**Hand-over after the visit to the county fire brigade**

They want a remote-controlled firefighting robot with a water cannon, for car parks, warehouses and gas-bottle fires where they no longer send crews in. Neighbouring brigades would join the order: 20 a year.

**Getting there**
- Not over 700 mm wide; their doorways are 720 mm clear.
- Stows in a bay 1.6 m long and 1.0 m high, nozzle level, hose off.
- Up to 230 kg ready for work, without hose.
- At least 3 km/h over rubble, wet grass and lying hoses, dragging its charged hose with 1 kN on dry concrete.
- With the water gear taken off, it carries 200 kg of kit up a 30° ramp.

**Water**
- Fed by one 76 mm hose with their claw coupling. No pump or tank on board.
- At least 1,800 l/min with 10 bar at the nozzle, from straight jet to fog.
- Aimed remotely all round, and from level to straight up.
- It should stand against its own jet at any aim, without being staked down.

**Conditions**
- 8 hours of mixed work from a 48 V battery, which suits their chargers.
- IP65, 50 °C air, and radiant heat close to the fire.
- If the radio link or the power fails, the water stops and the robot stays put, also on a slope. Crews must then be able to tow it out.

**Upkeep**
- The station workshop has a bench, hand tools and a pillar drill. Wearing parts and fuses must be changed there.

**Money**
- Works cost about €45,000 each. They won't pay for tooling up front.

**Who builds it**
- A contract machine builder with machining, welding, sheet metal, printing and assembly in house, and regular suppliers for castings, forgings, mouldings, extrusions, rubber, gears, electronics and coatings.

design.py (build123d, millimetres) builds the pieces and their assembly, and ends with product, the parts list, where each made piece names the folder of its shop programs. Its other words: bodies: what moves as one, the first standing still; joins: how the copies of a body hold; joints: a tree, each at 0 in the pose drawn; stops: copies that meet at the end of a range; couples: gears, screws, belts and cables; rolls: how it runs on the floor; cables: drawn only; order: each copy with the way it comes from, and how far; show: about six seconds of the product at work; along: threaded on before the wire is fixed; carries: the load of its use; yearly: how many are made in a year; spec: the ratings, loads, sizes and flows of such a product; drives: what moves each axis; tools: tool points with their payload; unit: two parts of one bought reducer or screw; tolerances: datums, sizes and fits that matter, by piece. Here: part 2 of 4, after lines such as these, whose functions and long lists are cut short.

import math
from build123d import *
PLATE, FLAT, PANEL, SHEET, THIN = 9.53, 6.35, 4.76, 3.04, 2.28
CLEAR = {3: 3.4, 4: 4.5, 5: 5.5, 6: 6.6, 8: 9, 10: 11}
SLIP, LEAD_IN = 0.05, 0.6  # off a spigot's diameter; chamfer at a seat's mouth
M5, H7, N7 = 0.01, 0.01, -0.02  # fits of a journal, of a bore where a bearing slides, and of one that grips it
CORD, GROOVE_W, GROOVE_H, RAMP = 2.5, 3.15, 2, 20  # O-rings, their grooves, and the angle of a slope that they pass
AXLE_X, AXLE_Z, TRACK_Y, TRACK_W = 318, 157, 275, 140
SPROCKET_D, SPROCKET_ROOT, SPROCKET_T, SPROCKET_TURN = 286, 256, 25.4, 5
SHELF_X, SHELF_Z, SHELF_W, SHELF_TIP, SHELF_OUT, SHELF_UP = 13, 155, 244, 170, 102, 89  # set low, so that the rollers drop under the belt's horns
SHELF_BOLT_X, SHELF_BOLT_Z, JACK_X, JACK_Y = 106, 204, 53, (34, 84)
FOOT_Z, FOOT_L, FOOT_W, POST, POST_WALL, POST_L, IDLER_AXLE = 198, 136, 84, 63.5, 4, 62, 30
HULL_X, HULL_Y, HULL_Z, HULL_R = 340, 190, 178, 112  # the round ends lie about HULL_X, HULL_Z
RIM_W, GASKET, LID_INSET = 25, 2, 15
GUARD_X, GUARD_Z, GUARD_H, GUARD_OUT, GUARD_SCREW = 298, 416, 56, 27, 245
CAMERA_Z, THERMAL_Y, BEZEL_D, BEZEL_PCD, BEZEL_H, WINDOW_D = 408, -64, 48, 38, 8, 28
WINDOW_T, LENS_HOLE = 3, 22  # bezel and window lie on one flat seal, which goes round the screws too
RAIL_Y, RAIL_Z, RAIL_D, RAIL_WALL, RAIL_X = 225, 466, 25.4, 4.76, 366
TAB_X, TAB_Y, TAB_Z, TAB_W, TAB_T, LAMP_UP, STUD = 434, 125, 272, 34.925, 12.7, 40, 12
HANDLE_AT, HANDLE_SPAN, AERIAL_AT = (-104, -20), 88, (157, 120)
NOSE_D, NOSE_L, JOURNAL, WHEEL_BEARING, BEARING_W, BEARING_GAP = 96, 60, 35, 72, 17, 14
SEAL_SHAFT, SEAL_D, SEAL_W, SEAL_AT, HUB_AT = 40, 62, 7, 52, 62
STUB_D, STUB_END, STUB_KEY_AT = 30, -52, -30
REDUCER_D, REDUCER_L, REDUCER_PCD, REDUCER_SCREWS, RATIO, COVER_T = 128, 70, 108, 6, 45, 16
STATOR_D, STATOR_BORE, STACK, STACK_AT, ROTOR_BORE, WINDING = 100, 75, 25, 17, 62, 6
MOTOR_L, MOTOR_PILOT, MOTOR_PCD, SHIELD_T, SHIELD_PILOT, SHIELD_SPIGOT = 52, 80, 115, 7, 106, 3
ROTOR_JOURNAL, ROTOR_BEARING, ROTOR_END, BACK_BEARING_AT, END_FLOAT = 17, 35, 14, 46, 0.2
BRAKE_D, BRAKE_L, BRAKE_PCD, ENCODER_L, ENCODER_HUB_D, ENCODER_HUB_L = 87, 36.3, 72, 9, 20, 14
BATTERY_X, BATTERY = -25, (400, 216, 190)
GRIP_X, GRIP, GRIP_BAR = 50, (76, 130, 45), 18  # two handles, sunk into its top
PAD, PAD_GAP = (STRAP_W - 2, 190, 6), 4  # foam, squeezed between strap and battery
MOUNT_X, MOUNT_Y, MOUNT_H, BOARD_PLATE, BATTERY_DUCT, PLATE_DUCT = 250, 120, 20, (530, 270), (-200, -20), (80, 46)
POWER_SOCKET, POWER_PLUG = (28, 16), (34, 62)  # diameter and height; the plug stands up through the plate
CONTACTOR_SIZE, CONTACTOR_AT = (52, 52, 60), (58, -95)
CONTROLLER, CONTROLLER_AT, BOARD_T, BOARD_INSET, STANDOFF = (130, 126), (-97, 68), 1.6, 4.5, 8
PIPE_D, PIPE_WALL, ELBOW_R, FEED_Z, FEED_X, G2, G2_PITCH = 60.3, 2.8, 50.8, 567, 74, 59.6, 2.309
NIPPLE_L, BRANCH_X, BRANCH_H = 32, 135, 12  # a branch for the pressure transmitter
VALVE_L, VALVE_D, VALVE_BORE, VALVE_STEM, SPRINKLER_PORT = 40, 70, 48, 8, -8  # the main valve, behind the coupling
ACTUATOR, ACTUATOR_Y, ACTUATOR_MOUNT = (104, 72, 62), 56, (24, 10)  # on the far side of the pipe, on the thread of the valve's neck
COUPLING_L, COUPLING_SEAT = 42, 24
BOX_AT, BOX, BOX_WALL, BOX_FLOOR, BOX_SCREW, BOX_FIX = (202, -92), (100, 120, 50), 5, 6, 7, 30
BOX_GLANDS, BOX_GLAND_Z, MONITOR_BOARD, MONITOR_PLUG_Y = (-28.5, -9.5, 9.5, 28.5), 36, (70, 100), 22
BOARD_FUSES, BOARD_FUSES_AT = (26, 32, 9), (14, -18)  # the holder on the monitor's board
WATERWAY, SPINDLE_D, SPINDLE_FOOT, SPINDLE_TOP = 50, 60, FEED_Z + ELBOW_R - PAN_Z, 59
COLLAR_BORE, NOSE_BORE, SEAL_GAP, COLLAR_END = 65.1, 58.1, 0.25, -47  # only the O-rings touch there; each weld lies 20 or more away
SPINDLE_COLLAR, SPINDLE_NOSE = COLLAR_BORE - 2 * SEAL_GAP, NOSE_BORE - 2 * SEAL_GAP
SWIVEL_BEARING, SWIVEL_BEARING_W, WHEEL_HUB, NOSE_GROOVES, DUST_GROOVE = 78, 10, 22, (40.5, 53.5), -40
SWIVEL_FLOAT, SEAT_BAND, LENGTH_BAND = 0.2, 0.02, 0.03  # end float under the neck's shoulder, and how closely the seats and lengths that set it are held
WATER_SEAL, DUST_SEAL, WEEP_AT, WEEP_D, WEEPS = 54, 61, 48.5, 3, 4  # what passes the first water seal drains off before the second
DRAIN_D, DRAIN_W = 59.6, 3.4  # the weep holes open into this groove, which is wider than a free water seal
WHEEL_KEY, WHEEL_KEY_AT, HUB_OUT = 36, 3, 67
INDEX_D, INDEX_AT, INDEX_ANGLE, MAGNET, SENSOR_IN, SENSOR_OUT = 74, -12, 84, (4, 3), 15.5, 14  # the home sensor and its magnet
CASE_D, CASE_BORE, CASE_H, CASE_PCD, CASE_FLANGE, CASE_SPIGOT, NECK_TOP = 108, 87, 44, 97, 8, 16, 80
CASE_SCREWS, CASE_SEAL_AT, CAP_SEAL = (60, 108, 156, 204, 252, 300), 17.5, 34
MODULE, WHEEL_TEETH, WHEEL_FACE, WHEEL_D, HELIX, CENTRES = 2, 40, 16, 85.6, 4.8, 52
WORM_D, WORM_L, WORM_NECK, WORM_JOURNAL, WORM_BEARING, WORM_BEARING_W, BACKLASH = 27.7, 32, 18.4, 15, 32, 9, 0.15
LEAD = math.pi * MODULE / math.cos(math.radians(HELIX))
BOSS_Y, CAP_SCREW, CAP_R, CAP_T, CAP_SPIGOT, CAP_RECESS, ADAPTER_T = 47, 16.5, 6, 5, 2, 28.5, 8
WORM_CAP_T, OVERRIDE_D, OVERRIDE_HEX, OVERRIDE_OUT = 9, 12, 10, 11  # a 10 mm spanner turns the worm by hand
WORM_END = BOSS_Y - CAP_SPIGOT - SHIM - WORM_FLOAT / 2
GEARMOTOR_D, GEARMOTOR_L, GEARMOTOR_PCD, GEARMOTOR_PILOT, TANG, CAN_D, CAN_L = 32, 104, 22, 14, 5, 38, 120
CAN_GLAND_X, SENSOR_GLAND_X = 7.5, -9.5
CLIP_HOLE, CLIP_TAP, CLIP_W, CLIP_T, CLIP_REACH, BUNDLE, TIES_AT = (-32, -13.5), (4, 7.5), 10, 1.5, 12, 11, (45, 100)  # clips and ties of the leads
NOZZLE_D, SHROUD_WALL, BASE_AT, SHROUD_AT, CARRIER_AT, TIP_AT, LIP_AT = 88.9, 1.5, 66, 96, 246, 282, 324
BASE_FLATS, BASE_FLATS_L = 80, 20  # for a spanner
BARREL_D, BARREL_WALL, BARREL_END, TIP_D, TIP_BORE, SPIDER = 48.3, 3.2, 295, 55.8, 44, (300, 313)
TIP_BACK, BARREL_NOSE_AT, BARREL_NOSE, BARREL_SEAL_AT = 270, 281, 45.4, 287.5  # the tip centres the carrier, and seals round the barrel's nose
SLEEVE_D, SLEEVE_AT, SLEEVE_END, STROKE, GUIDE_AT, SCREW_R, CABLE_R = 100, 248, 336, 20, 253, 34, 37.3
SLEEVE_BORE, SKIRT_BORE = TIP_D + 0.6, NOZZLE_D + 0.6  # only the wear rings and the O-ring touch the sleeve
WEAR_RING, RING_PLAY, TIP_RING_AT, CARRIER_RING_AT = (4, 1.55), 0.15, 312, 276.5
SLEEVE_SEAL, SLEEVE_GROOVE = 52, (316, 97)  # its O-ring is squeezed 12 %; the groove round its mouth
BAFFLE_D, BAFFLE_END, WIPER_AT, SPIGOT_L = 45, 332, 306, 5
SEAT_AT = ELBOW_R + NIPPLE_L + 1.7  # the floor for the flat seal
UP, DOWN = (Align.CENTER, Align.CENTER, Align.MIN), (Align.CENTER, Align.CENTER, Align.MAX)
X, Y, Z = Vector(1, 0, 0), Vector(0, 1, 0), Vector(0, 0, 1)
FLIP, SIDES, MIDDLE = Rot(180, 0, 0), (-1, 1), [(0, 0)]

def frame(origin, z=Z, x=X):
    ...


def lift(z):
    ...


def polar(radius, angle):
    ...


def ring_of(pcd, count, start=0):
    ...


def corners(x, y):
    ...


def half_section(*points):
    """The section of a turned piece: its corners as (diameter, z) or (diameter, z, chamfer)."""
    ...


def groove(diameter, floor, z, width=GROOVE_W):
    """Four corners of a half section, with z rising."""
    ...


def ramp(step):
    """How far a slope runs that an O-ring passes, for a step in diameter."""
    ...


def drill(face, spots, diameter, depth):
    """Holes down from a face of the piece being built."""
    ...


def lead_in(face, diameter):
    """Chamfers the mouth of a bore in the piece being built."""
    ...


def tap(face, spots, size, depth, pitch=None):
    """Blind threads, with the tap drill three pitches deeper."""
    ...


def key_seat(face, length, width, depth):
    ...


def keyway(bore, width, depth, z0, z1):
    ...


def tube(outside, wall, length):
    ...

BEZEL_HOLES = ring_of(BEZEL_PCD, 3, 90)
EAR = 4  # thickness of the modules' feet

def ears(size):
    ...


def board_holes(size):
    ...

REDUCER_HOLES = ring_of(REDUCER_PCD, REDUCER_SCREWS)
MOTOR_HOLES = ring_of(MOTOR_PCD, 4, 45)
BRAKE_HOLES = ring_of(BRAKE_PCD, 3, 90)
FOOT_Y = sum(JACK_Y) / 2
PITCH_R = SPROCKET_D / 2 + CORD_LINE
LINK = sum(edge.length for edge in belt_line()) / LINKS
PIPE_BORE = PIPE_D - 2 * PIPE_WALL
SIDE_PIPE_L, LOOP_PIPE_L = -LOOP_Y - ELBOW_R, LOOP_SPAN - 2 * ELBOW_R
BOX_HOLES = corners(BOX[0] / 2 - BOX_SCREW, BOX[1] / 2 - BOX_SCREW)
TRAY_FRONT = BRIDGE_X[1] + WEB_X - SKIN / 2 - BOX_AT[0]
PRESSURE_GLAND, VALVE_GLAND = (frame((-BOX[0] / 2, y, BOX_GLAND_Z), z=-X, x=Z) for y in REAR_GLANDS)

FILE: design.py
def make_side_pipe():
    return tube(PIPE_D, PIPE_WALL, SIDE_PIPE_L)


def make_loop_pipe():
    return tube(PIPE_D, PIPE_WALL, LOOP_PIPE_L)


def make_nipple():
    """G2 male, ISO 228."""
    with BuildPart() as nipple:
        revolve(half_section((PIPE_BORE, 0), (PIPE_D, 0), (PIPE_D, 9), (56, 9), (56, 13), (G2, 13), (G2, NIPPLE_L, 1.5), (48, NIPPLE_L), (48, 9)), Axis.Z)
    return nipple.part


def make_branch():
    with BuildPart() as branch:
        revolve(half_section((10, -3), (13.8, -3), (13.8, 0), (19, 0), (19, BRANCH_H, 0.5), (10, BRANCH_H)), Axis.Z)
    return branch.part


def box_room():
    with BuildSketch() as room:
        Rectangle(BOX[0] - 2 * BOX_WALL, BOX[1] - 2 * BOX_WALL)
        with GridLocations(BOX[0], BOX[1], 2, 2):
            RectangleRounded(4 * BOX_SCREW - 2, 4 * BOX_SCREW - 2, 5, mode=Mode.SUBTRACT)
        offset(amount=-8.5)
        offset(amount=8.5)
    return room.sketch


def make_monitor_box():
    with BuildPart() as box:
        with BuildSketch():
            RectangleRounded(BOX[0], BOX[1], 10)
        extrude(amount=BOX[2])
        extrude(lift(BOX[2]) * box_room(), amount=BOX_FLOOR - BOX[2], dir=Z, mode=Mode.SUBTRACT)
        tap(lift(BOX[2]), BOX_HOLES, 4, 10)
        drill(lift(BOX_FLOOR), board_holes(MONITOR_BOARD), 3, BOX_FLOOR)
        drill(lift(BOX_FLOOR), [(0, s * BOX_FIX) for s in SIDES], CLEAR[6], BOX_FLOOR)
        drill(frame((0, BOX[1] / 2, BOX_GLAND_Z), z=Y), [(x, 0) for x in BOX_GLANDS], 12, BOX_WALL + 4)
        for face in (PRESSURE_GLAND, VALVE_GLAND):
            drill(face, MIDDLE, 12, BOX_WALL + 4)
    return box.part


def box_plate(thick, room):
    with BuildPart() as plate:
        with BuildSketch():
            RectangleRounded(BOX[0], BOX[1], 10)
            if room:
                add(room, mode=Mode.SUBTRACT)
        extrude(amount=thick)
        drill(lift(thick), BOX_HOLES, CLEAR[4], thick)
    return plate.part


def make_box_gasket():
    return box_plate(GASKET, box_room())


def make_foot_gasket():
    """Under the box, round every hole in its floor"""
    with BuildPart() as gasket:
        with BuildSketch():
            RectangleRounded(BOX[0], BOX[1], 10)
        extrude(amount=GASKET)
        drill(lift(GASKET), [(0, s * BOX_FIX) for s in SIDES], 7, GASKET)
    return gasket.part


def make_box_tray():
    """Welded to the front bridge's web, so that box and leads lift off with the monitor"""
    with BuildPart() as tray:
        with BuildSketch() as outline:
            with Locations((TRAY_FRONT, 0)):
                Rectangle(TRAY_FRONT + BOX[0] / 2, BOX[1], align=(Align.MAX, Align.CENTER))
            fillet(outline.vertices().group_by(Axis.X)[0], 10)
        extrude(amount=PANEL)
        drill(lift(PANEL), [(0, s * BOX_FIX) for s in SIDES], 6, PANEL)
    return tray.part


def make_box_cover():
    return box_plate(SHEET, None)


# ---------------------------------------------------------------- Swivel, for pan and tilt: z its axis, worm at +x, motor at +y

CASE_HOLES = [polar(CASE_PCD / 2, angle) for angle in CASE_SCREWS]
CAP_HOLES = corners(CAP_SCREW, CAP_SCREW)
GEARMOTOR_HOLES = ring_of(GEARMOTOR_PCD, 4, 45)
RACE_END = WHEEL_HUB + SWIVEL_BEARING_W
NECK_SHOULDER = RACE_END + SWIVEL_FLOAT
CASE_TOP, FLANGE_TOP = CASE_H / 2, CASE_H / 2 + CASE_FLANGE
CASE_GROOVE = groove(CASE_BORE - SLIP, CASE_BORE - 2 * GROOVE_H, CASE_SEAL_AT)
WORM_SHOULDER = WORM_END - WORM_BEARING_W
WHEEL_PD = MODULE * WHEEL_TEETH / math.cos(math.radians(HELIX))
WHEEL_BORE = SPINDLE_D + M5 + SLIP  # slides over the upper bearing's seat
WORM_ROOT = WORM_D - 4.5 * MODULE
WORM_GAP = LEAD / 2 + BACKLASH - 2.5 * MODULE * math.tan(math.radians(20))  # the groove's width at its floor
MOTOR_END, BLIND_END = frame((CENTRES, BOSS_Y, 0), z=Y), frame((CENTRES, -BOSS_Y, 0), z=-Y)
INDEX_WAY = Rot(0, 0, INDEX_ANGLE) * frame((0, 0, INDEX_AT), z=X, x=Z)
WEEP_WAYS = [Rot(0, 0, (k + 0.5) * 360 / WEEPS) * frame((0, 0, WEEP_AT), z=X, x=Z) for k in range(WEEPS)]
NECK_D, NOSE_AT = 72, RACE_END + 5
CLIP_SEAT = frame((CENTRES + CASE_TOP, *CLIP_HOLE), z=X, x=Y)
DRAIN_RAMP = ramp(DRAIN_D - NOSE_BORE)
DRAIN_GROOVE = [(NOSE_BORE, WEEP_AT + DRAIN_W / 2 + DRAIN_RAMP), (DRAIN_D, WEEP_AT + DRAIN_W / 2), (DRAIN_D, WEEP_AT - DRAIN_W / 2), (NOSE_BORE, WEEP_AT - DRAIN_W / 2 - DRAIN_RAMP)]


def make_spindle():
    with BuildPart() as spindle:
        revolve(half_section(
            (PIPE_BORE, SPINDLE_FOOT), (PIPE_D, SPINDLE_FOOT), (PIPE_D, COLLAR_END - 2), (SPINDLE_COLLAR, COLLAR_END), *groove(SPINDLE_COLLAR, DUST_SEAL, DUST_GROOVE),
            (SPINDLE_COLLAR, -RACE_END, 0.3), (SPINDLE_D + M5, -RACE_END), *groove(SPINDLE_D + M5, 57, RACE_END, 2.15), (SPINDLE_D + M5, NOSE_AT, 0.5), (SPINDLE_NOSE, NOSE_AT),
            *[p for z in NOSE_GROOVES for p in groove(SPINDLE_NOSE, WATER_SEAL, z)],
            (SPINDLE_NOSE, SPINDLE_TOP, 1), (WATERWAY, SPINDLE_TOP, 0.5), (WATERWAY, SPINDLE_FOOT + 8)), Axis.Z)
        key_seat(frame((SPINDLE_D / 2 + 1, 0, WHEEL_KEY_AT), z=X, x=Z), WHEEL_KEY, 5, 4)
    return spindle.part


def case_outline():
    with BuildSketch() as outline:
        Circle(CASE_D / 2)
        Rectangle(CENTRES + CASE_TOP, 2 * BOSS_Y, align=(Align.MIN, Align.CENTER))
        fillet(outline.vertices().filter_by_position(Axis.X, 1, CENTRES), 8.5)
    return outline.sketch


def make_gear_case():
    with BuildPart() as case:
        extrude(case_outline(), amount=CASE_TOP, both=True)
        fillet(case.edges().filter_by(Axis.Y).group_by(Axis.X)[-1], CAP_R)
        drill(lift(CASE_TOP), MIDDLE, CASE_BORE, CASE_H)
        drill(MOTOR_END, MIDDLE, WORM_BEARING + H7, 2 * BOSS_Y)
        drill(INDEX_WAY * lift(CASE_D / 2), MIDDLE, 6, SENSOR_IN)
        tap(CLIP_SEAT, MIDDLE, *CLIP_TAP)
        for end in (MOTOR_END, BLIND_END):
            lead_in(end, WORM_BEARING)
            tap(end, CAP_HOLES, 4, 8)
        for face in (lift(CASE_TOP), FLIP * lift(CASE_TOP)):
            lead_in(face, CASE_BORE)
            tap(face, CASE_HOLES, 5, 9)
    return case.part


def make_neck():
    with BuildPart() as neck:
        revolve(half_section(
            (SWIVEL_BEARING, CASE_SPIGOT, 0.5), (CASE_BORE - SLIP, CASE_SPIGOT, 0.5), *CASE_GROOVE, (CASE_BORE - SLIP, CASE_TOP), (CASE_D, CASE_TOP, 0.5), (CASE_D, FLANGE_TOP, 1),
            (86, FLANGE_TOP), (86, 40), (NECK_D, 44), (NECK_D, 64), (PIPE_D, 70), (PIPE_D, NECK_TOP), (PIPE_BORE, NECK_TOP), (WATERWAY, NECK_TOP - 8), (WATERWAY, SPINDLE_TOP + 1),
            (NOSE_BORE, SPINDLE_TOP + 1), *DRAIN_GROOVE, (NOSE_BORE, NOSE_AT + 1 + DRAIN_RAMP), (DRAIN_D, NOSE_AT + 1), (74.5, NOSE_AT + 1), (74.5, NECK_SHOULDER), (SWIVEL_BEARING, NECK_SHOULDER)), Axis.Z)
        drill(lift(FLANGE_TOP), CASE_HOLES, CLEAR[5], CASE_FLANGE)
        for way in WEEP_WAYS:
            drill(way * lift(NECK_D / 2), MIDDLE, WEEP_D, (NECK_D - NOSE_BORE) / 2)
    return neck.part


def make_swivel_cover():
    with BuildPart() as cover:
        revolve(half_section(
            (SWIVEL_BEARING, CASE_SPIGOT, 0.5), (CASE_BORE - SLIP, CASE_SPIGOT, 0.5), *CASE_GROOVE, (CASE_BORE - SLIP, CASE_TOP), (CASE_D, CASE_TOP, 0.5), (CASE_D, FLANGE_TOP, 1),
            (86, FLANGE_TOP), (86, 40), (76, 44), (COLLAR_BORE, 44, 0.5), (COLLAR_BORE, RACE_END + 1, 0.8), (73, RACE_END + 1), (73, RACE_END), (SWIVEL_BEARING, RACE_END)), Axis.Z)
        drill(lift(FLANGE_TOP), CASE_HOLES, CLEAR[5], CASE_FLANGE)
    return cover.part


def make_index_ring():
    """Spaces the worm wheel, and carries the home sensor's magnet."""
    with BuildPart() as ring:
        revolve(half_section((WHEEL_BORE, -WHEEL_HUB, 0.5), (HUB_OUT, -WHEEL_HUB), (HUB_OUT, 1 - WHEEL_HUB), (INDEX_D, 1 - WHEEL_HUB, 0.5), (INDEX_D, -WHEEL_FACE / 2, 0.5), (WHEEL_BORE, -WHEEL_FACE / 2, 0.5)), Axis.Z)
        keyway(SPINDLE_D, 5, 2.3, -WHEEL_HUB, 0)
        drill(INDEX_WAY * lift(INDEX_D / 2), MIDDLE, MAGNET[0] + 0.1, MAGNET[1] + 0.2)
    return ring.part


def wheel_flank(z, side):
    """Where a flank of the worm's thread bears on the wheel at the height z, from the gap's mouth inward; last, the corner of its floor."""
    slant, pitch_r = math.tan(math.radians(20)), WHEEL_PD / 2
    mouth, floor = CENTRES - WHEEL_D / 2 - 0.3, math.sqrt((WORM_D / 2 + MODULE / 4) ** 2 - z**2)
    for reach in [mouth + (floor - mouth) * k / 5 for k in range(6)]:  # from the worm's axis
        radius = math.hypot(reach, z)
        along = side * (LEAD / 4 - (radius - CENTRES + pitch_r) * slant) + LEAD * math.atan2(z, reach) / math.tau
        touch = (reach - CENTRES + pitch_r) / (side * slant * reach / radius + LEAD * z / radius**2 / math.tau)
        yield Vector(CENTRES - reach, touch, z).rotate(Axis.Z, math.degrees((along - touch) / pitch_r))
    yield Vector(min(CENTRES - floor, pitch_r - 0.4), 0, z).rotate(Axis.Z, math.degrees(along / pitch_r))


def wheel_gap():
    sections = []
    for k in range(-2, 3):
        left, right = (list(wheel_flank(k * (WHEEL_FACE + 0.4) / 4, side)) for side in SIDES)
        with BuildLine() as outline:
            Spline(*left[:-1])
            Polyline(*left[-2:], *right[:-3:-1])
            Spline(*right[-2::-1])
            Line(right[0], left[0])
        sections.append(Face(outline.wire()))
    with BuildPart() as gap:
        loft(sections)
    return gap.part


def make_worm_wheel():
    """Throated, so that its teeth wrap the worm and bear along a line."""
    gap = wheel_gap()
    with BuildPart() as wheel:
        revolve(half_section((WHEEL_BORE, -WHEEL_FACE / 2, LEAD_IN), (WHEEL_D, -WHEEL_FACE / 2), (WHEEL_D, WHEEL_FACE / 2), (HUB_OUT, WHEEL_FACE / 2), (HUB_OUT, WHEEL_HUB, 0.5), (WHEEL_BORE, WHEEL_HUB, LEAD_IN)), Axis.Z)
        Torus(CENTRES, CENTRES - WHEEL_PD / 2 - MODULE, mode=Mode.SUBTRACT)
        with PolarLocations(0, WHEEL_TEETH, 180 / WHEEL_TEETH):
            add(gap, mode=Mode.SUBTRACT)
        keyway(SPINDLE_D, 5, 2.3, -WHEEL_FACE / 2, WHEEL_HUB)
    return wheel.part


def worm_turn():
    """One turn of the groove: single start, right hand, 20 degree flanks."""
    over = WORM_D / 2 + 0.5
    mouth = WORM_GAP / 2 + (over - WORM_ROOT / 2) * math.tan(math.radians(20))
    with BuildPart() as turn:
        with BuildLine() as path:
            Helix(LEAD, LEAD, WORM_ROOT / 2)
        with BuildSketch(Plane.XZ):
            Polygon((WORM_ROOT / 2, -WORM_GAP / 2), (over, -mouth), (over, mouth), (WORM_ROOT / 2, WORM_GAP / 2), align=None)
        sweep(path=path.line, is_frenet=True)
    return turn.part


def make_worm():
    half = [(WORM_D, WORM_L / 2), (WORM_NECK, WORM_L / 2), (WORM_NECK, WORM_SHOULDER), (WORM_JOURNAL + M5, WORM_SHOULDER), (WORM_JOURNAL + M5, WORM_END, 0.5), (0, WORM_END)]
    turn = worm_turn()
    with BuildPart() as worm:
        revolve(half_section(*half, *[(p[0], -p[1], *p[2:]) for p in half[::-1]]), Axis.Z)
        for k in range(-3, 4):
            add(lift((k - 0.5) * LEAD) * turn, mode=Mode.SUBTRACT)
        for end in (lift(WORM_END), FLIP * lift(WORM_END)):  # for the two flats of the motor's shaft, and of the override's
            key_seat(end, 11, TANG + SLIP, 10)
    return worm.part


def square_cap(thick):
    with BuildPart() as cap:
        with BuildSketch():
            RectangleRounded(CASE_H, CASE_H, CAP_R)
        extrude(amount=thick)
        drill(lift(thick), CAP_HOLES, CLEAR[4], thick)
    return cap.part


def seal_groove(face):
    with BuildSketch(Plane(face)) as ring:
        Circle(CAP_SEAL / 2 + GROOVE_W)
        Circle(CAP_SEAL / 2, mode=Mode.SUBTRACT)
    extrude(ring.sketch, amount=-GROOVE_H, mode=Mode.SUBTRACT)


def bearing_cap(thick, recess):
    with BuildPart() as cap:
        add(square_cap(thick))
        Cylinder((WORM_BEARING - SLIP) / 2, CAP_SPIGOT, align=DOWN)
        drill(FLIP * lift(CAP_SPIGOT), MIDDLE, CAP_RECESS, recess)
        seal_groove(FLIP)
    return cap.part


def make_worm_cap():
    with BuildPart() as cap:
        add(bearing_cap(WORM_CAP_T, CAP_SPIGOT))
        drill(lift(WORM_CAP_T), MIDDLE, OVERRIDE_D, WORM_CAP_T)
        lead_in(FLIP, OVERRIDE_D)
    return cap.part


OVERRIDE_COLLAR, OVERRIDE_TANG, OVERRIDE_SEAL_AT = (16, -2.3, -0.2), (8, -11), 3.5
OVERRIDE_JOURNAL, OVERRIDE_SHOULDER, OVERRIDE_END = OVERRIDE_D - 2 * SLIP, WORM_CAP_T + 0.5, WORM_CAP_T + OVERRIDE_OUT


def make_override():
    """Turns the worm by hand when the motor is dead. Its collar lies between the worm's end and the cap, whose face is z = 0."""
    (collar, back, front), (tang, tip), journal = OVERRIDE_COLLAR, OVERRIDE_TANG, OVERRIDE_JOURNAL
    with BuildPart() as override:
        revolve(half_section((0, tip), (tang, tip, 0.4), (tang, back), (collar, back), (collar, front), (journal, front), *groove(journal, OVERRIDE_D - 2 * GROOVE_H, OVERRIDE_SEAL_AT),
                             (journal, OVERRIDE_SHOULDER), (0, OVERRIDE_SHOULDER)), Axis.Z)
        hexagon(OVERRIDE_HEX, OVERRIDE_SHOULDER, OVERRIDE_END)
        with Locations(*[(0, s * (TANG / 2 + 1), tip) for s in SIDES]):
            Box(tang, 2, back - tip, align=UP, mode=Mode.SUBTRACT)
    return override.part


def make_motor_adapter():
    with BuildPart() as adapter:
        add(bearing_cap(ADAPTER_T, CAP_SPIGOT + 3))
        drill(lift(ADAPTER_T), MIDDLE, GEARMOTOR_PILOT, ADAPTER_T)
        drill(lift(ADAPTER_T), GEARMOTOR_HOLES, CLEAR[3], ADAPTER_T)
        seal_groove(lift(ADAPTER_T))
    return adapter.part


def make_motor_can():
    with BuildPart() as can:
        add(square_cap(CAP_T))
        revolve(half_section((0, 0), (CAN_D, 0), (CAN_D, CAN_L, 2.5), (0, CAN_L)), Axis.Z)
        drill(FLIP, MIDDLE, GEARMOTOR_D + 1, CAN_L - 6)
        drill(lift(CAN_L), [(CAN_GLAND_X, 0)], 12, 6)
        drill(lift(CAN_L), [(SENSOR_GLAND_X, 0)], 8, 6)
    return can.part


# ---------------------------------------------------------------- Nozzle: z along the jet from the tilt axis, x its top

SHROUD_SEAT = NOZZLE_D - 2 * SHROUD_WALL - 0.9
BARREL_BORE = BARREL_D - 2 * BARREL_WALL
BARREL_THREAD, BARREL_THREAD_AT, CARRIER_BORE = 48, TIP_BACK - 4, 49.5
GUIDE_FACE = frame((-SLEEVE_D / 2, 0, GUIDE_AT), z=-X, x=Z)
NUT_D, NUT_L, GUIDE_W, MOTOR_NOSE = 8, 10, 5.2, 10
TIP_RING, CARRIER_RING = (bore - RING_PLAY - 2 * WEAR_RING[1] for bore in (SLEEVE_BORE, SKIRT_BORE))  # the floors of their grooves
RING_GROOVE = WEAR_RING[0] + 0.15


def make_nozzle_base():
    """G2 female, ISO 228."""
    with BuildPart() as base:
        revolve(half_section(
            (G2, BASE_AT), (NOZZLE_D - 0.5, BASE_AT, 1), (NOZZLE_D - 0.5, SHROUD_AT), (SHROUD_SEAT, SHROUD_AT), (SHROUD_SEAT, SHROUD_AT + SPIGOT_L, 0.5),
            (BARREL_D + 0.2, SHROUD_AT + SPIGOT_L), (BARREL_D + 0.2, SHROUD_AT), (BARREL_BORE, SHROUD_AT), (48, SEAT_AT),
            (60.5, SEAT_AT), (60.5, SEAT_AT - 4), (G2, SEAT_AT - 4)), Axis.Z)
        drill(lift(SHROUD_AT + SPIGOT_L), [(CABLE_R, 0)], 6.8, SHROUD_AT + SPIGOT_L - BASE_AT)
        drill(lift(BASE_AT) * FLIP, [(CABLE_R, 0)], 8, 9)
        with Locations(*[(0, s * (BASE_FLATS / 2 + 5), BASE_AT) for s in SIDES]):
            Box(NOZZLE_D, 10, BASE_FLATS_L, align=UP, mode=Mode.SUBTRACT)
    return base.part


def make_barrel():
    with BuildPart() as barrel:
        revolve(half_section((BARREL_BORE, SHROUD_AT), (BARREL_D, SHROUD_AT), (BARREL_D, BARREL_THREAD_AT - 4), (46, BARREL_THREAD_AT - 4), (46, BARREL_THREAD_AT),
                             (BARREL_THREAD, BARREL_THREAD_AT), (BARREL_THREAD, BARREL_NOSE_AT, 0.8), (BARREL_NOSE, BARREL_NOSE_AT), (BARREL_NOSE, BARREL_END, 0.8), (BARREL_BORE, BARREL_END)), Axis.Z)
    return barrel.part


def make_shroud():
    return tube(NOZZLE_D, SHROUD_WALL, CARRIER_AT - SHROUD_AT)


def make_sleeve_carrier():
    back = CARRIER_AT - SPIGOT_L
    with BuildPart() as carrier:
        revolve(half_section((CARRIER_BORE, back, 0.5), (SHROUD_SEAT, back, 0.5), (SHROUD_SEAT, CARRIER_AT), (NOZZLE_D, CARRIER_AT), *groove(NOZZLE_D, CARRIER_RING, CARRIER_RING_AT, RING_GROOVE), (NOZZLE_D, TIP_AT, 0.3),
                             (TIP_D + SLIP, TIP_AT, 0.5), (TIP_D + SLIP, TIP_BACK), (CARRIER_BORE, TIP_BACK)), Axis.Z)
        drill(lift(TIP_AT), [(SCREW_R, 0)], CLEAR[5], TIP_AT - back)
        tap(lift(back) * FLIP, [(SCREW_R, 0)], 10, MOTOR_NOSE + 2, pitch=1)
        key_seat(frame((-NOZZLE_D / 2, 0, GUIDE_AT + STROKE / 2), z=-X, x=Z), STROKE + GUIDE_W, GUIDE_W, 3.5)  # guides the sleeve and ends its stroke
    return carrier.part


def spider_windows():
    with BuildSketch() as windows:
        Circle(TIP_BORE / 2)
        Circle(8, mode=Mode.SUBTRACT)
        with PolarLocations(0, 3):
            Rectangle(TIP_BORE, 4, align=(Align.MIN, Align.CENTER), mode=Mode.SUBTRACT)
        fillet(windows.vertices(), 3.5)
    return windows.sketch


def make_nozzle_tip():
    seat, floor = BARREL_NOSE + 0.1, BARREL_END + 3
    with BuildPart() as tip:
        revolve(half_section(
            (BARREL_THREAD, TIP_BACK), (TIP_D, TIP_BACK, 0.5), *groove(TIP_D, SLEEVE_SEAL, WIPER_AT), *groove(TIP_D, TIP_RING, TIP_RING_AT, RING_GROOVE), (TIP_D, LIP_AT, 0.5), (52, LIP_AT), (TIP_BORE, SPIDER[1]),
            (10, SPIDER[1]), (10, SPIDER[0]), (TIP_BORE, SPIDER[0]), (TIP_BORE, floor), (seat, floor), *groove(seat, BARREL_NOSE + 2 * GROOVE_H, BARREL_SEAL_AT)[::-1],
            (seat, BARREL_NOSE_AT + GROOVE_W), *groove(BARREL_THREAD, 48.5, BARREL_NOSE_AT)[2::-1]), Axis.Z)
        extrude(lift(SPIDER[0]) * spider_windows(), amount=SPIDER[1] - SPIDER[0], dir=Z, mode=Mode.SUBTRACT)
    return tip.part


def make_baffle():
    with BuildPart() as baffle:
        revolve(half_section((0, SPIDER[0]), (10, SPIDER[0], 1), (10, SPIDER[1] - 3), (7.7, SPIDER[1] - 3), (7.7, SPIDER[1]), (14, SPIDER[1]), (14, SPIDER[1] + 1),
                             (BAFFLE_D, BAFFLE_END - 4), (BAFFLE_D, BAFFLE_END, 1), (0, BAFFLE_END)), Axis.Z)
        drill(lift(BAFFLE_END), ring_of(24, 2), 4.2, 4)  # for a pin spanner
    return baffle.part


def make_pattern_sleeve():
    with BuildPart() as sleeve:
        revolve(half_section((SKIRT_BORE, SLEEVE_AT, 0.5), (SLEEVE_D, SLEEVE_AT, 1), *groove(SLEEVE_D, SLEEVE_GROOVE[1], SLEEVE_GROOVE[0], 4), (SLEEVE_D, SLEEVE_END, 3), (86, SLEEVE_END), (SLEEVE_BORE, LIP_AT - 2),
                             (SLEEVE_BORE, TIP_AT + ramp(1.5)), (SLEEVE_BORE + 1.5, TIP_AT), (SKIRT_BORE, TIP_AT)), Axis.Z)
        drill(lift(TIP_AT) * FLIP, [(SCREW_R, 0)], NUT_D, NUT_L + 1)
        drill(lift(TIP_AT) * FLIP, [(SCREW_R, 0)], CLEAR[6], NUT_L + STROKE + 2)
        drill(GUIDE_FACE, MIDDLE, 5, 8)
    return sleeve.part


def make_sleeve_nut():
    """Knurled outside."""
    with BuildPart() as nut:
        revolve(half_section((5, 0), (NUT_D + 0.04, 0), (NUT_D + 0.04, NUT_L, 0.4), (5, NUT_L)), Axis.Z)
    return nut.part


# ---------------------------------------------------------------- Standard parts

HEAD = {3: (5.5, 2.5), 4: (7, 3), 5: (8.5, 4), 6: (10, 5), 8: (13, 6)}  # ISO 4762: head, key
BUTTON = {3: (5.7, 1.65, 2), 4: (7.6, 2.2, 2.5), 6: (10.5, 3.3, 4)}  # ISO 7380: head, height, key
HEXAGON = {6: (10, 4, 5.2, 7), 8: (13, 5.3, 6.8, 9.2), 10: (16, 6.4, 8.4, 11.3)}  # across flats; height of head, nut, lock nut


def hexagon(across, z0, z1, mode=Mode.ADD):
    with BuildSketch(Plane.XY.offset(z0)) as outline:
        RegularPolygon(across / 2, 6, major_radius=False)
    extrude(outline.sketch, amount=z1 - z0, mode=mode)


def turned(*points):
    with BuildPart() as piece:
        revolve(half_section(*points), Axis.Z)
    return piece.part

def cap_screw(size, length):
    head, key = HEAD[size]
    with BuildPart() as screw:
        revolve(half_section((0, -length), (size, -length, 0.1 * size), (size, 0), (head, 0), (head, size, 0.08 * size), (0, size)), Axis.Z)
        hexagon(key, 0.45 * size, size, Mode.SUBTRACT)
    return screw.part


def button_screw(size, length):
    head, high, key = BUTTON[size]
    with BuildPart() as screw:
        revolve(half_section((0, -length), (size, -length, 0.1 * size), (size, 0), (head, 0), (head, 0.15 * high), (0.9 * head, 0.45 * high), (0.7 * head, 0.8 * high), (0.48 * head, high), (0, high)), Axis.Z)
        hexagon(key, 0.4 * high, high, Mode.SUBTRACT)
    return screw.part


def set_screw(size, length):
    with BuildPart() as screw:
        revolve(half_section((0, -length), (size, -length, 0.12 * size), (size, 0), (0, 0)), Axis.Z)
        hexagon(size / 2, -0.4 * length, 0, Mode.SUBTRACT)
    return screw.part


def hex_bolt(size, length):
    with BuildPart() as bolt:
        revolve(half_section((0, -length), (size, -length, 0.6), (size, 0), (0, 0)), Axis.Z)
        hexagon(HEXAGON[size][0], 0, HEXAGON[size][1])
    return bolt.part


def hex_nut(size, locking=False):
    across, _, high, collar = HEXAGON[size]
    with BuildPart() as nut:
        hexagon(across, 0, high)
        if locking:
            revolve(half_section((0, high), (0.94 * across, high), (0.94 * across, collar, 0.8), (0, collar)), Axis.Z)
        drill(lift(collar), MIDDLE, size, collar)
    return nut.part


def thin_nut(size):
    with BuildPart() as nut:
        hexagon(HEXAGON[size][0], 0, size / 2)
        drill(lift(size / 2), MIDDLE, size, size / 2)
    return nut.part


def inner_ring(bore, outside, width):
    land = bore + 0.32 * (outside - bore)
    return turned((bore, 0, 0.3), (land, 0), (land, width), (bore, width, 0.3))


def outer_ring(bore, outside, width):
    """With its rolling elements, and its seals if it has any."""
    lip, land = bore + 0.32 * (outside - bore) + 0.4, outside - 0.25 * (outside - bore)
    return turned((lip, 0.5), (land, 0.5), (land, 0), (outside, 0, 0.3), (outside, width, 0.3), (land, width), (land, width - 0.5), (lip, width - 0.5))


def angular_ring(outer):
    """Of the worm's bearings: the balls, drawn with the outer ring, bear on a shoulder at the worm's side."""
    race, gap = [(22.4, 0.5), (22.4, 3), (19.4, 6), (19.4, WORM_BEARING_W - 0.5)], 0.1
    if outer:
        return turned(*[(d + gap, z) for d, z in race[::-1]], (27.8, 0.5), (27.8, 0), (WORM_BEARING, 0, 0.3), (WORM_BEARING, WORM_BEARING_W, 0.3), (26, WORM_BEARING_W), (26, WORM_BEARING_W - 0.5))
    return turned((WORM_JOURNAL, 0, 0.3), (22.4, 0), *race[1:3], (19.4, WORM_BEARING_W), (WORM_JOURNAL, WORM_BEARING_W, 0.3))


def circlip(floor, thick, width):
    """Sprung into its groove: DIN 471 with a positive width, DIN 472 with a negative one."""
    with BuildPart() as clip:
        with BuildSketch():
            Circle(floor / 2 + max(width, 0))
            Circle(floor / 2 + min(width, 0), mode=Mode.SUBTRACT)
            Rectangle(floor / 7, floor, align=(Align.CENTER, Align.MAX), mode=Mode.SUBTRACT)
        extrude(amount=thick)
        drill(lift(thick), [polar((floor + width) / 2, -90 + s * 16) for s in SIDES], 0.45 * abs(width), thick)
    return clip.part


def parallel_key(width, height, length):
    with BuildPart() as key:
        with BuildSketch():
            SlotOverall(length, width)
        extrude(amount=height)
    return key.part


def o_ring(bore):
    with BuildPart() as ring:
        Torus((bore + CORD) / 2, CORD / 2)
    return ring.part


def wear_ring(floor):
    """Cut from guide strip, and laid into its groove."""
    width, thick = WEAR_RING
    with BuildPart() as ring:
        add(tube(floor + 2 * thick, thick, width))
        Box(floor, 2, width, align=(Align.MIN, Align.CENTER, Align.MIN), mode=Mode.SUBTRACT)
    return ring.part


def lead_clip(bore):
    """Its screw stands at the origin, and the leads run along y."""
    with BuildPart() as clip:
        with BuildSketch(Plane.XZ):
            with Locations((CLIP_REACH, bore / 2 + CLIP_T)):
                Circle(bore / 2 + CLIP_T)
            with Locations((-5, 0)):
                Rectangle(CLIP_REACH + 5, CLIP_T, align=(Align.MIN, Align.MIN))
            with Locations((CLIP_REACH, bore / 2 + CLIP_T)):
                Circle(bore / 2, mode=Mode.SUBTRACT)
        extrude(amount=CLIP_W / 2, both=True)
        drill(lift(CLIP_T), MIDDLE, CLEAR[4], CLIP_T)
    return clip.part


TIED = [polar(CAN_D / 2 + 2.6, angle) for angle in (38, 52)]  # where the two motors' leads lie on the pan motor's can


def make_cable_tie():
    with BuildPart() as tie:
        with BuildSketch() as band:
            Circle(CAN_D / 2)
            with Locations(*TIED):
                Circle(2.7)
            with BuildLine():
                Polyline((0, 0), polar(CAN_D / 2, 0), *[Vector(lead) * 1.12 for lead in TIED], polar(CAN_D / 2, 90), close=True)
            make_face()
            inside = band.sketch
            offset(amount=0.4)
            add(inside, mode=Mode.SUBTRACT)
        extrude(amount=4.6)
    return tie.part


def gland(size, across, high, bore, thread):
    with BuildPart() as body:
        revolve(half_section((0, -thread), (size, -thread, 0.6), (size, 0), (across - 1, 0), (across - 1, high, 0.2 * across), (0, high)), Axis.Z)
        hexagon(across, 0, 0.22 * high)
        hexagon(across, 0.3 * high, 0.65 * high)
        drill(lift(high), MIDDLE, bore, high + thread)
    return body.part


def make_shaft_seal():
    return turned((SEAL_D + 0.3, 0, 0.5), (SEAL_D + 0.3, SEAL_W, 0.5), (SEAL_D - 6, SEAL_W), (SEAL_D - 6, 2), (SEAL_SHAFT + 5, 2), (SEAL_SHAFT + 5, 6.5), (SEAL_SHAFT + 3, 6.5),
                  (SEAL_SHAFT, 5), (SEAL_SHAFT + 2.8, 2), (SEAL_SHAFT, 0.7), (SEAL_SHAFT, 0.3), (SEAL_SHAFT + 3, 0))


def make_drain_plug():
    with BuildPart() as plug:
        revolve(half_section((0, -12), (16, -12, 0.8), (16, 0), (26, 0), (26, 4, 0.8), (0, 4)), Axis.Z)
        hexagon(10, -4, 4, Mode.SUBTRACT)
    return plug.part


def make_rail_plug():
    bore = RAIL_D - 2 * RAIL_WALL
    ribs = [corner for z in (-12, -8, -4) for corner in ((bore - 2, z), (bore + 0.6, z + 1.5), (bore + 0.6, z + 2.5), (bore - 2, z + 2.5))]
    return turned((0, -12), *ribs, (bore - 2, 0), (RAIL_D, 0), (RAIL_D, 4, 1.5), (0, 4))


def grommet(length, width, wall):
    """Lines a slot in a wall whose top is z = 0."""
    with BuildPart() as lining:
        for over, z0, z1 in ((6, 0, 1.5), (0, -wall, 0), (1.2, -wall - 1.5, -wall)):
            with BuildSketch(Plane.XY.offset(z0)):
                SlotOverall(length + over, width + over, rotation=90)
                SlotOverall(length - 4, width - 4, rotation=90, mode=Mode.SUBTRACT)
            extrude(amount=z1 - z0)
    return lining.part


def make_guard_spacer():
    return tube(12, 2.8, GUARD_OUT - SHEET)


def make_rubber_mount():
    return turned((0, -10), (6, -10), (6, 0), (20, 0), (20, 2), (18, 4), (18, MOUNT_H - 4), (20, MOUNT_H - 2), (20, MOUNT_H), (6, MOUNT_H), (6, MOUNT_H - 7), (0, MOUNT_H - 7))


def make_standoff():
    with BuildPart() as standoff:
        hexagon(5.5, 0, STANDOFF)
        Cylinder(1.5, 5, align=DOWN)
        drill(lift(STANDOFF), MIDDLE, 3, 6)
    return standoff.part


def make_elbow():
    """Butt-weld elbow, 2 inch, short radius, ASME B16.9: in along +z at the origin, out along +x."""
    with BuildPart() as elbow:
        with BuildSketch():
            Circle(PIPE_D / 2)
            Circle(PIPE_BORE / 2, mode=Mode.SUBTRACT)
        revolve(axis=Axis((ELBOW_R, 0, 0), Y), revolution_arc=90)
    return elbow.part


# ---------------------------------------------------------------- Bought units of the drives

def make_reducer_case():
    with BuildPart() as case:
        revolve(half_section(
            (52.2, -4), (WHEEL_BEARING - SLIP, -4, 0.5), (WHEEL_BEARING - SLIP, 0), (REDUCER_D, 0, 1), (REDUCER_D, REDUCER_L, 1), (MOTOR_PILOT, REDUCER_L), (MOTOR_PILOT, REDUCER_L - 3.5),
            (28.2, REDUCER_L - 3.5), (28.2, 62), (94, 62), (94, 16), (52.2, 16)), Axis.Z)
        drill(FLIP, REDUCER_HOLES, 6, 17)
        drill(lift(REDUCER_L), MOTOR_HOLES, 5, 15)
    return case.part


def make_reducer_output():
    """Hollow output shaft with the second stage's carrier."""
    with BuildPart() as output:
        revolve(half_section((STUB_D, -3, 0.5), (52, -3), (52, 16.1), (92, 16.1), (92, 44), (0, 44), (0, 43), (STUB_D, 43)), Axis.Z)
        keyway(STUB_D, 8, 3.3, -3, 43)
    return output.part


def make_reducer_input():
    """Input hub with the first stage."""
    with BuildPart() as hub:
        revolve(half_section((0, 44.1), (80, 44.1), (80, 61.9), (28, 61.9), (28, REDUCER_L - 3.5), (ROTOR_END, REDUCER_L - 3.5, 0.5), (ROTOR_END, 46), (0, 46)), Axis.Z)
        keyway(ROTOR_END, 5, 2.3, 46, REDUCER_L)
    return hub.part


def make_stator():
    with BuildPart() as stack:
        add(tube(STATOR_D, (STATOR_D - STATOR_BORE) / 2, STACK))
        with PolarLocations(STATOR_BORE / 2, 24):
            Box(2.4, 1.2, STACK, align=UP, mode=Mode.SUBTRACT)
    return stack.part


def make_windings():
    outside, inside = STATOR_D - 5, STATOR_BORE + 2.6
    with BuildPart() as windings:
        revolve(half_section((inside, 0), (inside, -WINDING, 1.8), (outside, -WINDING, 1.8), (outside, 0)), Axis.Z)
        with Locations(lift(-WINDING)):
            with PolarLocations((outside + inside) / 4, 24):
                Box(12, 1.2, 1.5 * WINDING, mode=Mode.SUBTRACT)
        mirror(about=Plane.XY.offset(STACK / 2))
    return windings.part


def make_rotor():
    outside = STATOR_BORE - 1.2
    with BuildPart() as rotor:
        add(lift(-2) * tube(outside, (outside - ROTOR_BORE) / 2, STACK + 4))
        with Locations(lift(-2)):
            with PolarLocations(outside / 2, 28):
                Box(6, 0.5, STACK + 4, align=UP, mode=Mode.SUBTRACT)
    return rotor.part


def make_brake_body():
    """Coil body, with its armature plate and sleeves."""
    with BuildPart() as body:
        revolve(half_section((25, 6.2), (BRAKE_D - 1, 6.2), (BRAKE_D - 1, 11), (BRAKE_D, 11), (BRAKE_D, BRAKE_L, 0.8), (25, BRAKE_L)), Axis.Z)
        with Locations(*BRAKE_HOLES):
            Cylinder(4, 7, align=UP)
        drill(lift(BRAKE_L), BRAKE_HOLES, CLEAR[4], BRAKE_L)
    return body.part


def make_brake_disc():
    with BuildPart() as disc:
        revolve(half_section((ROTOR_END, 0), (60, 0), (60, 6), (24, 6), (24, 18), (ROTOR_END, 18)), Axis.Z)
        keyway(ROTOR_END, 5, 2.3, 0, 18)
    return disc.part


def make_encoder_body():
    with BuildPart() as body:
        revolve(half_section((20.2, 0), (BRAKE_PCD + 12, 0), (BRAKE_PCD + 12, 1), (50, 1), (50, ENCODER_L, 1), (20.2, ENCODER_L)), Axis.Z)
        drill(lift(1), BRAKE_HOLES, CLEAR[4], 1)
    return body.part


HUB_SCREW = frame((ENCODER_HUB_D / 2, 0, (ENCODER_L + ENCODER_HUB_L) / 2), z=X, x=Z)


def make_encoder_hub():
    with BuildPart() as hub:
        add(tube(ENCODER_HUB_D, (ENCODER_HUB_D - ROTOR_END - SLIP) / 2, ENCODER_HUB_L))
        drill(HUB_SCREW, MIDDLE, 3, 4)
    return hub.part


def make_gearmotor():
    with BuildPart() as motor:
        revolve(half_section((8.1, -2), (GEARMOTOR_PILOT - SLIP, -2), (GEARMOTOR_PILOT - SLIP, 0), (GEARMOTOR_D, 0, 0.5), *groove(GEARMOTOR_D, 30, 44, 1), *groove(GEARMOTOR_D, 30, 84, 1),
                             (GEARMOTOR_D, GEARMOTOR_L, 1), (0, GEARMOTOR_L), (0, 8), (8.1, 8)), Axis.Z)
        drill(FLIP, GEARMOTOR_HOLES, 3, 7)
    return motor.part


def make_gearmotor_shaft():
    with BuildPart() as shaft:
        revolve(half_section((0, -20), (8, -20, 0.4), (8, 8), (0, 8)), Axis.Z)
        with Locations(*[(0, s * (TANG / 2 + 1), -20) for s in SIDES]):
            Box(10, 2, 10, align=UP, mode=Mode.SUBTRACT)
    return shaft.part


def make_home_sensor():
    with BuildPart() as sensor:
        revolve(half_section((0, -SENSOR_IN), (6, -SENSOR_IN, 0.5), (6, 0), (8, 0), (8, SENSOR_OUT, 1), (0, SENSOR_OUT)), Axis.Z)
        hexagon(10, 0, 5)
    return sensor.part


def make_sleeve_motor():
    return turned((0, -62), (16, -62, 1), (16, 0), (10, 0), (10, MOTOR_NOSE), (5.1, MOTOR_NOSE), (5.1, -6), (0, -6))


def make_sleeve_screw():
    return turned((0, -6), (5, -6), (5, TIP_AT + NUT_L + STROKE - CARRIER_AT + SPIGOT_L, 0.5), (0, TIP_AT + NUT_L + STROKE - CARRIER_AT + SPIGOT_L))


# ---------------------------------------------------------------- Bought electrics and fittings

def module(size, fins=0):
    """A cased unit on two feet, with a row of keyed plugs on top at each end."""
    length, width, height = size
    with BuildPart() as unit:
        Box(length, width, height - 8, align=UP)
        fillet(unit.edges().filter_by(Axis.Z), 3)
        Box(length + 20, width - 6, EAR, align=UP)
        with Locations(*[(s * (length / 2 - 9), 0, height - 8) for s in SIDES]):
            Box(12, width - 10, 8, align=UP)
        if fins:
            with Locations(lift(height - 8)):
                with GridLocations(0, (width - 8) / (fins - 1), 1, fins):
                    Box(length - 40, 2, 8, align=UP)
        drill(lift(EAR), ears(size), CLEAR[4], EAR)
    return unit.part


def make_contactor():
    length, width, height = CONTACTOR_SIZE
    with BuildPart() as contactor:
        revolve(half_section((0, 0), (length, 0), (length, height - 10, 2), (0, height - 10)), Axis.Z)
        Box(length + 20, width - 6, EAR, align=UP)
        with Locations(*[(s * 14, 0, height - 10) for s in SIDES]):
            Cylinder(7, 10, align=UP)
        drill(lift(EAR), ears(CONTACTOR_SIZE), CLEAR[4], EAR)
    return contactor.part


def make_board_fuses():
    """Four blade fuses, plugged into their holder."""
    length, width, height = BOARD_FUSES
    with BuildPart() as fuses:
        Box(length, width, height, align=UP)
        with Locations(lift(height)):
            with GridLocations(0, 7, 1, 4):
                Box(11, 4, 8, align=UP)
    return fuses.part


BATTERY_SOCKET = (BATTERY_DUCT[0] - BATTERY_X, BATTERY_DUCT[1])


def make_battery():
    with BuildPart() as battery:
        Box(*BATTERY, align=UP)
        fillet(battery.edges(), 5)
        with Locations((*BATTERY_SOCKET, BATTERY[2])):
            Cylinder(POWER_SOCKET[0] / 2, POWER_SOCKET[1], align=UP)
        with Locations(*[(s * GRIP_X, 0, BATTERY[2]) for s in SIDES]):
            Box(*GRIP, align=DOWN, mode=Mode.SUBTRACT)
            with Locations(frame((0, 0, -GRIP_BAR / 2 - 1), z=Y)):
                Cylinder(GRIP_BAR / 2, GRIP[1])
    return battery.part


def make_battery_plug():
    """Its coupling ring reaches up through the electronics plate."""
    (thread, socket), (ring, high) = POWER_SOCKET, POWER_PLUG
    return turned((thread, 3), (ring, 3, 1), (ring, high - 6, 2), (thread, high - 6), (thread, high, 1), (0, high), (0, socket), (thread, socket))


def make_battery_pad():
    with BuildPart() as pad:
        Box(*PAD, align=DOWN)
    return pad.part


def make_camera():
    with BuildPart() as camera:
        revolve(half_section((16, 0), (46, 0), (46, 8), (34, 8), (34, 42, 2), (0, 42), (0, 3), (16, 3)), Axis.Z)
        drill(lift(8), BEZEL_HOLES, 3, 8)
    return camera.part


def make_window():
    return turned((0, GASKET), (WINDOW_D, GASKET), (WINDOW_D, GASKET + WINDOW_T), (0, GASKET + WINDOW_T))


def make_lamp():
    """It shines along +x; its M8 stud is screwed in, aimed, and locked by a thin nut."""
    with BuildPart() as lamp:
        add(frame((0, 0, LAMP_UP), z=X, x=Z) * turned((0, -36), (32, -36), (46, -28), (52, -14), (52, 10), (57, 10), (57, 24, 2), (38, 24), (38, 19), (0, 19)))
        with Locations(lift(6)):
            Box(20, 24, LAMP_UP - 26, align=UP)
            Cylinder(4, STUD + 6, align=DOWN)
    return lamp.part


def make_lamp_lens():
    return turned((0, 19), (38, 19), (38, 24), (24, 26.5), (0, 27.5))


def make_column_base():
    return turned((0, -STUD), (8, -STUD), (8, 0), (34, 0), (44, 8), (44, 66), (40, 68), (40, 88), (44, 90), (44, 94), (0, 94))


def make_column_light():
    return turned((0, 0), (43, 0), (43, 52), (0, 52))


def make_column_top():
    return turned((0, 0), (44, 0), (44, 48, 4), (0, 48))


STEM_D, STEM_END = 10, -23  # runs from a switch's head through its body into the contacts


def make_switch_body():
    return turned((STEM_D, -13), (22, -13), (22, 0), (29.5, 0), (29.5, 11, 1), (STEM_D, 11))


def make_stop_head():
    with BuildPart() as head:
        revolve(half_section((0, STEM_END), (STEM_D, STEM_END, 0.5), (STEM_D, 11), (18, 11), (18, 20), (40, 20, 1), (40, 39), (0, 39)), Axis.Z)
        fillet(head.edges().group_by(Axis.Z)[-1], 9)
    return head.part


def make_panel_nut():
    with BuildPart() as nut:
        hexagon(26, 0, 5)
        drill(lift(5), MIDDLE, 22, 5)
    return nut.part


def make_contacts(length, width, depth):
    with BuildPart() as block:
        Box(length, width, depth, align=DOWN)
        fillet(block.edges().filter_by(Axis.Z), 2)
        drill(Pos(), MIDDLE, STEM_D, 11)
    return block.part


def make_isolator_knob():
    with BuildPart() as knob:
        revolve(half_section((0, STEM_END), (STEM_D, STEM_END, 0.5), (STEM_D, 11), (34, 11), (34, 16, 1), (0, 16)), Axis.Z)
        with BuildSketch(Plane.XY.offset(16)):
            SlotOverall(42, 10, rotation=90)
        extrude(amount=10)
    return knob.part


def panel_fitting(size, flange, nose, high):
    """A socket or vent that screws into the wall."""
    with BuildPart() as fitting:
        revolve(half_section((0, -12), (size, -12, 0.6), (size, 0), (nose, 0), (nose, high, 1), (0, high)), Axis.Z)
        hexagon(flange, 0, 4)
    return fitting.part


def make_socket_cap():
    return turned((14, 5), (20, 5, 0.5), (20, 19, 2), (0, 19), (0, 13), (14, 13))


def make_plug():
    """Angled plug; its cable leaves along +y."""
    with BuildPart() as plug:
        revolve(half_section((14, 5), (20, 5, 0.5), (20, 15), (17, 15), (17, 31, 2), (0, 31), (0, 13), (14, 13)), Axis.Z)
        with Locations(frame((0, 0, 23), z=Y)):
            Cylinder(6.5, 18, align=UP)
    return plug.part


def make_aerial():
    return turned((0, -12), (12, -12, 0.6), (12, 0), (22, 0), (22, 8), (11, 14), (9, 48), (4, 54), (4, 180, 1), (0, 180))


def make_handle():
    with BuildPart() as handle:
        with BuildSketch(Plane.XZ) as side:
            Rectangle(HANDLE_SPAN + 18, 30, align=(Align.CENTER, Align.MIN))
            fillet(side.vertices().group_by(Axis.Y)[-1], 10)
            RectangleRounded(HANDLE_SPAN - 18, 42, 6, mode=Mode.SUBTRACT)
        extrude(amount=14, both=True)
        drill(FLIP, [(s * HANDLE_SPAN / 2, 0) for s in SIDES], 6, 14)
    return handle.part


BOWL = frame((0, -12, 26), z=-Y)


def make_strainer_head():
    """With the sprinkler's solenoid valve. z points away from the cheek, y is up."""
    with BuildPart() as head:
        Box(38, 24, 48, align=UP)
        fillet(head.edges().filter_by(Axis.Y), 3)
        drill(FLIP, [(s * 10, 0) for s in SIDES], 6, 11)
        drill(BOWL, MIDDLE, 24, 9)
    return head.part


def make_strainer_bowl():
    with BuildPart() as bowl:
        Cylinder(22, 66, align=UP)
        fillet(bowl.edges().group_by(Axis.Z)[-1], 12)
        Cylinder(12, 8, align=DOWN)
    return bowl.part


def make_spray_head():
    """Its jet strikes the deflector, and falls as an umbrella."""
    with BuildPart() as head:
        revolve(half_section((0, -8), (12, -8, 0.6), (12, 0), (14, 0), (14, 20, 3), (3, 20), (3, 14), (0, 14)), Axis.Z)
        hexagon(17, 0, 14)
        with Locations((0, 5.5, 14)):
            Box(4, 2.5, 12, align=UP)
        revolve(half_section((0, 23), (6, 25), (18, 25), (18, 26.5), (0, 26.5)), Axis.Z)
    return head.part


def make_pressure_transmitter():
    with BuildPart() as transmitter:
        revolve(half_section((0, -8), (10, -8, 0.5), (10, 0), (19, 0), (19, 40, 1.5), (10, 40), (8, 48), (0, 48)), Axis.Z)
        hexagon(22, 0, 8)
    return transmitter.part


def make_tube_fitting():
    with BuildPart() as fitting:
        revolve(half_section((0, -8), (10, -8, 0.5), (10, 0), (13, 0), (13, 20, 1), (0, 20)), Axis.Z)
        hexagon(14, 0, 6)
    return fitting.part


def coupling_half(claws, *tail):
    """Half of a claw coupling for 76 mm hose; the halves meet at z = 0."""
    with BuildPart() as half:
        revolve(half_section((54, 0), (84, 0, 1), (84, 22, 2), *tail), Axis.Z)
        with Locations(Rot(0, 0, claws)):
            with PolarLocations(45.6, 2):
                with Locations(lift(3)):
                    Box(7, 22, 34)
                with Locations((-3, 0, 13)):
                    Box(7, 22, 14)
    return half.part


def make_inlet_coupling():
    return coupling_half(0, (72, 26), (72, COUPLING_L, 2), (G2, COUPLING_L), (G2, COUPLING_SEAT - 1.7), (50, COUPLING_SEAT - 1.7))


# The valve: z along the flow from its stem, x toward its actuator, y up. G2 male in, G2 swivel nut out, ISO 228.
VALVE_IN, VALVE_OUT, VALVE_NUT = -32, VALVE_L - 32, 20
VALVE_NECK, STEM_L = frame((ACTUATOR_Y, 0, 0), z=X, x=Z), VALVE_BORE / 2 + ACTUATOR_Y + ACTUATOR_MOUNT[1] + 5.8
SPRINKLER_SEAT = frame((0, -VALVE_D / 2 - 3, SPRINKLER_PORT), z=-Y, x=Z)  # ahead of the disc, so that the sprinkler runs with the valve shut


def make_valve_body():
    shoulder, face = VALVE_IN + COUPLING_L - COUPLING_SEAT + 0.5, VALVE_OUT - 1.7
    with BuildPart() as body:
        revolve(half_section((VALVE_BORE, VALVE_IN), (G2, VALVE_IN, 1.5), (G2, shoulder), (VALVE_D, shoulder, 1), (VALVE_D, face - 1), (G2 - 1, face - 1), (G2 - 1, face), (VALVE_BORE, face)), Axis.Z)
        with Locations(frame((VALVE_BORE / 2 + 2, 0, 0), z=X, x=Z)):
            Box(10, 24, ACTUATOR_Y - VALVE_BORE / 2 - 2, align=UP)
        with Locations(VALVE_NECK):
            Cylinder(ACTUATOR_MOUNT[0] / 2 + 3, 5, align=DOWN)
            Cylinder(ACTUATOR_MOUNT[0] / 2, ACTUATOR_MOUNT[1], align=UP)
        with Locations(SPRINKLER_SEAT):
            Box(11, 16, 8, align=DOWN)
        drill(VALVE_NECK * lift(ACTUATOR_MOUNT[1]), MIDDLE, VALVE_STEM + 0.1, STEM_L + 0.2)
        drill(SPRINKLER_SEAT, MIDDLE, 10, 9)
        drill(SPRINKLER_SEAT, MIDDLE, 6, VALVE_D / 2)
    return body.part


def make_valve_nut():
    with BuildPart() as nut:
        hexagon(VALVE_D - 2, VALVE_OUT - 2.7, VALVE_OUT + VALVE_NUT)
        drill(lift(VALVE_OUT + VALVE_NUT), MIDDLE, G2, VALVE_NUT + 2.7)
    return nut.part


def make_valve_disc():
    """With its stem and rubber rim; it stands open, and z is the stem."""
    with BuildPart() as disc:
        Sphere(VALVE_BORE / 2 - 0.03)
        Box(VALVE_BORE, 4, VALVE_BORE, mode=Mode.INTERSECT)
        with Locations(lift(ACTUATOR_Y + ACTUATOR_MOUNT[1] - 0.1)):
            Cylinder(VALVE_STEM / 2, STEM_L, align=DOWN)
    return disc.part


def make_valve_actuator():
    length, height, width = ACTUATOR
    with BuildPart() as actuator:
        with BuildSketch():
            with Locations((24 - length / 2, 0)):
                RectangleRounded(length, width, 14)
        extrude(amount=height)
        fillet(actuator.edges().group_by(Axis.Z)[-1], 6)
        drill(FLIP, MIDDLE, *ACTUATOR_MOUNT)
    return actuator.part


def make_hose_coupling():
    return coupling_half(90, (74, 26), (74, 44), (67, 44), (67, 110), (58, 110))


def make_hose_binding():
    return turned((74, 44), (82, 44, 2), (82, 108, 3), (74, 108))


VALVE_X = FEED_X - NIPPLE_L - VALVE_OUT
COUPLING_X, HOSE_DRIFT = VALVE_X + VALVE_IN - COUPLING_SEAT, 20
HOSE_DROP = (FEED_Z - 37) / math.cos(math.radians(HOSE_DRIFT))
HOSE_PATH = [(COUPLING_X - 44, 0), (-245, 0), (-1100, HOSE_DROP), (-1300, HOSE_DROP)]  # in a plane that leans to the left by HOSE_DRIFT


def make_hose():
    with BuildPart() as hose:
        with BuildLine() as path:
            FilletPolyline(*HOSE_PATH, radius=340)
        with BuildSketch(Plane.YZ.offset(HOSE_PATH[0][0])):
            Circle(37)
            Circle(33.5, mode=Mode.SUBTRACT)
        sweep(path=path.line)
    return hose.part


# ---------------------------------------------------------------- Places

ABOUT = Rot(0, 0, 180)
ENDS = (Pos(), ABOUT)


def at(places, spots=MIDDLE, z=0, turn=Pos()):
    """Every spot on every place, lifted by z."""
    return [place * Pos(*spot, z) * turn for place in places for spot in spots]


def facing(origin, way):
    return frame(origin, z=way, x=Z if abs(Vector(way).Z) < 0.9 else X)


# Wheels: right front, left front, right rear, left rear
WHEELS = [(end, side) for end in (1, -1) for side in SIDES]
SPROCKET_TURNS = {1: SPROCKET_TURN, -1: SPROCKET_TURN + math.degrees(2 * AXLE_X % LINK / PITCH_R)}
HOUSINGS = [frame((end * AXLE_X, side * HULL_Y, AXLE_Z), z=side * Y, x=Z) for end, side in WHEELS]
SHAFTS = [housing * Rot(0, 0, side * (90 - SPROCKET_TURNS[end])) for housing, (end, side) in zip(HOUSINGS, WHEELS)]
INBOARD = at(HOUSINGS, z=-PLATE, turn=FLIP)
MOTORS = at(INBOARD[:2], z=REDUCER_L)
SHELVES = [frame((SHELF_X, side * HULL_Y, SHELF_Z), z=side * X, x=side * Y) for side in SIDES]
SHELF_BOLTS = [facing((SHELF_X + s * SHELF_BOLT_X, side * HULL_Y, SHELF_BOLT_Z), side * Y) for side in SIDES for s in SIDES]
FEET = [Pos(SHELF_X, side * (HULL_Y + FOOT_Y), FOOT_Z) for side in SIDES]
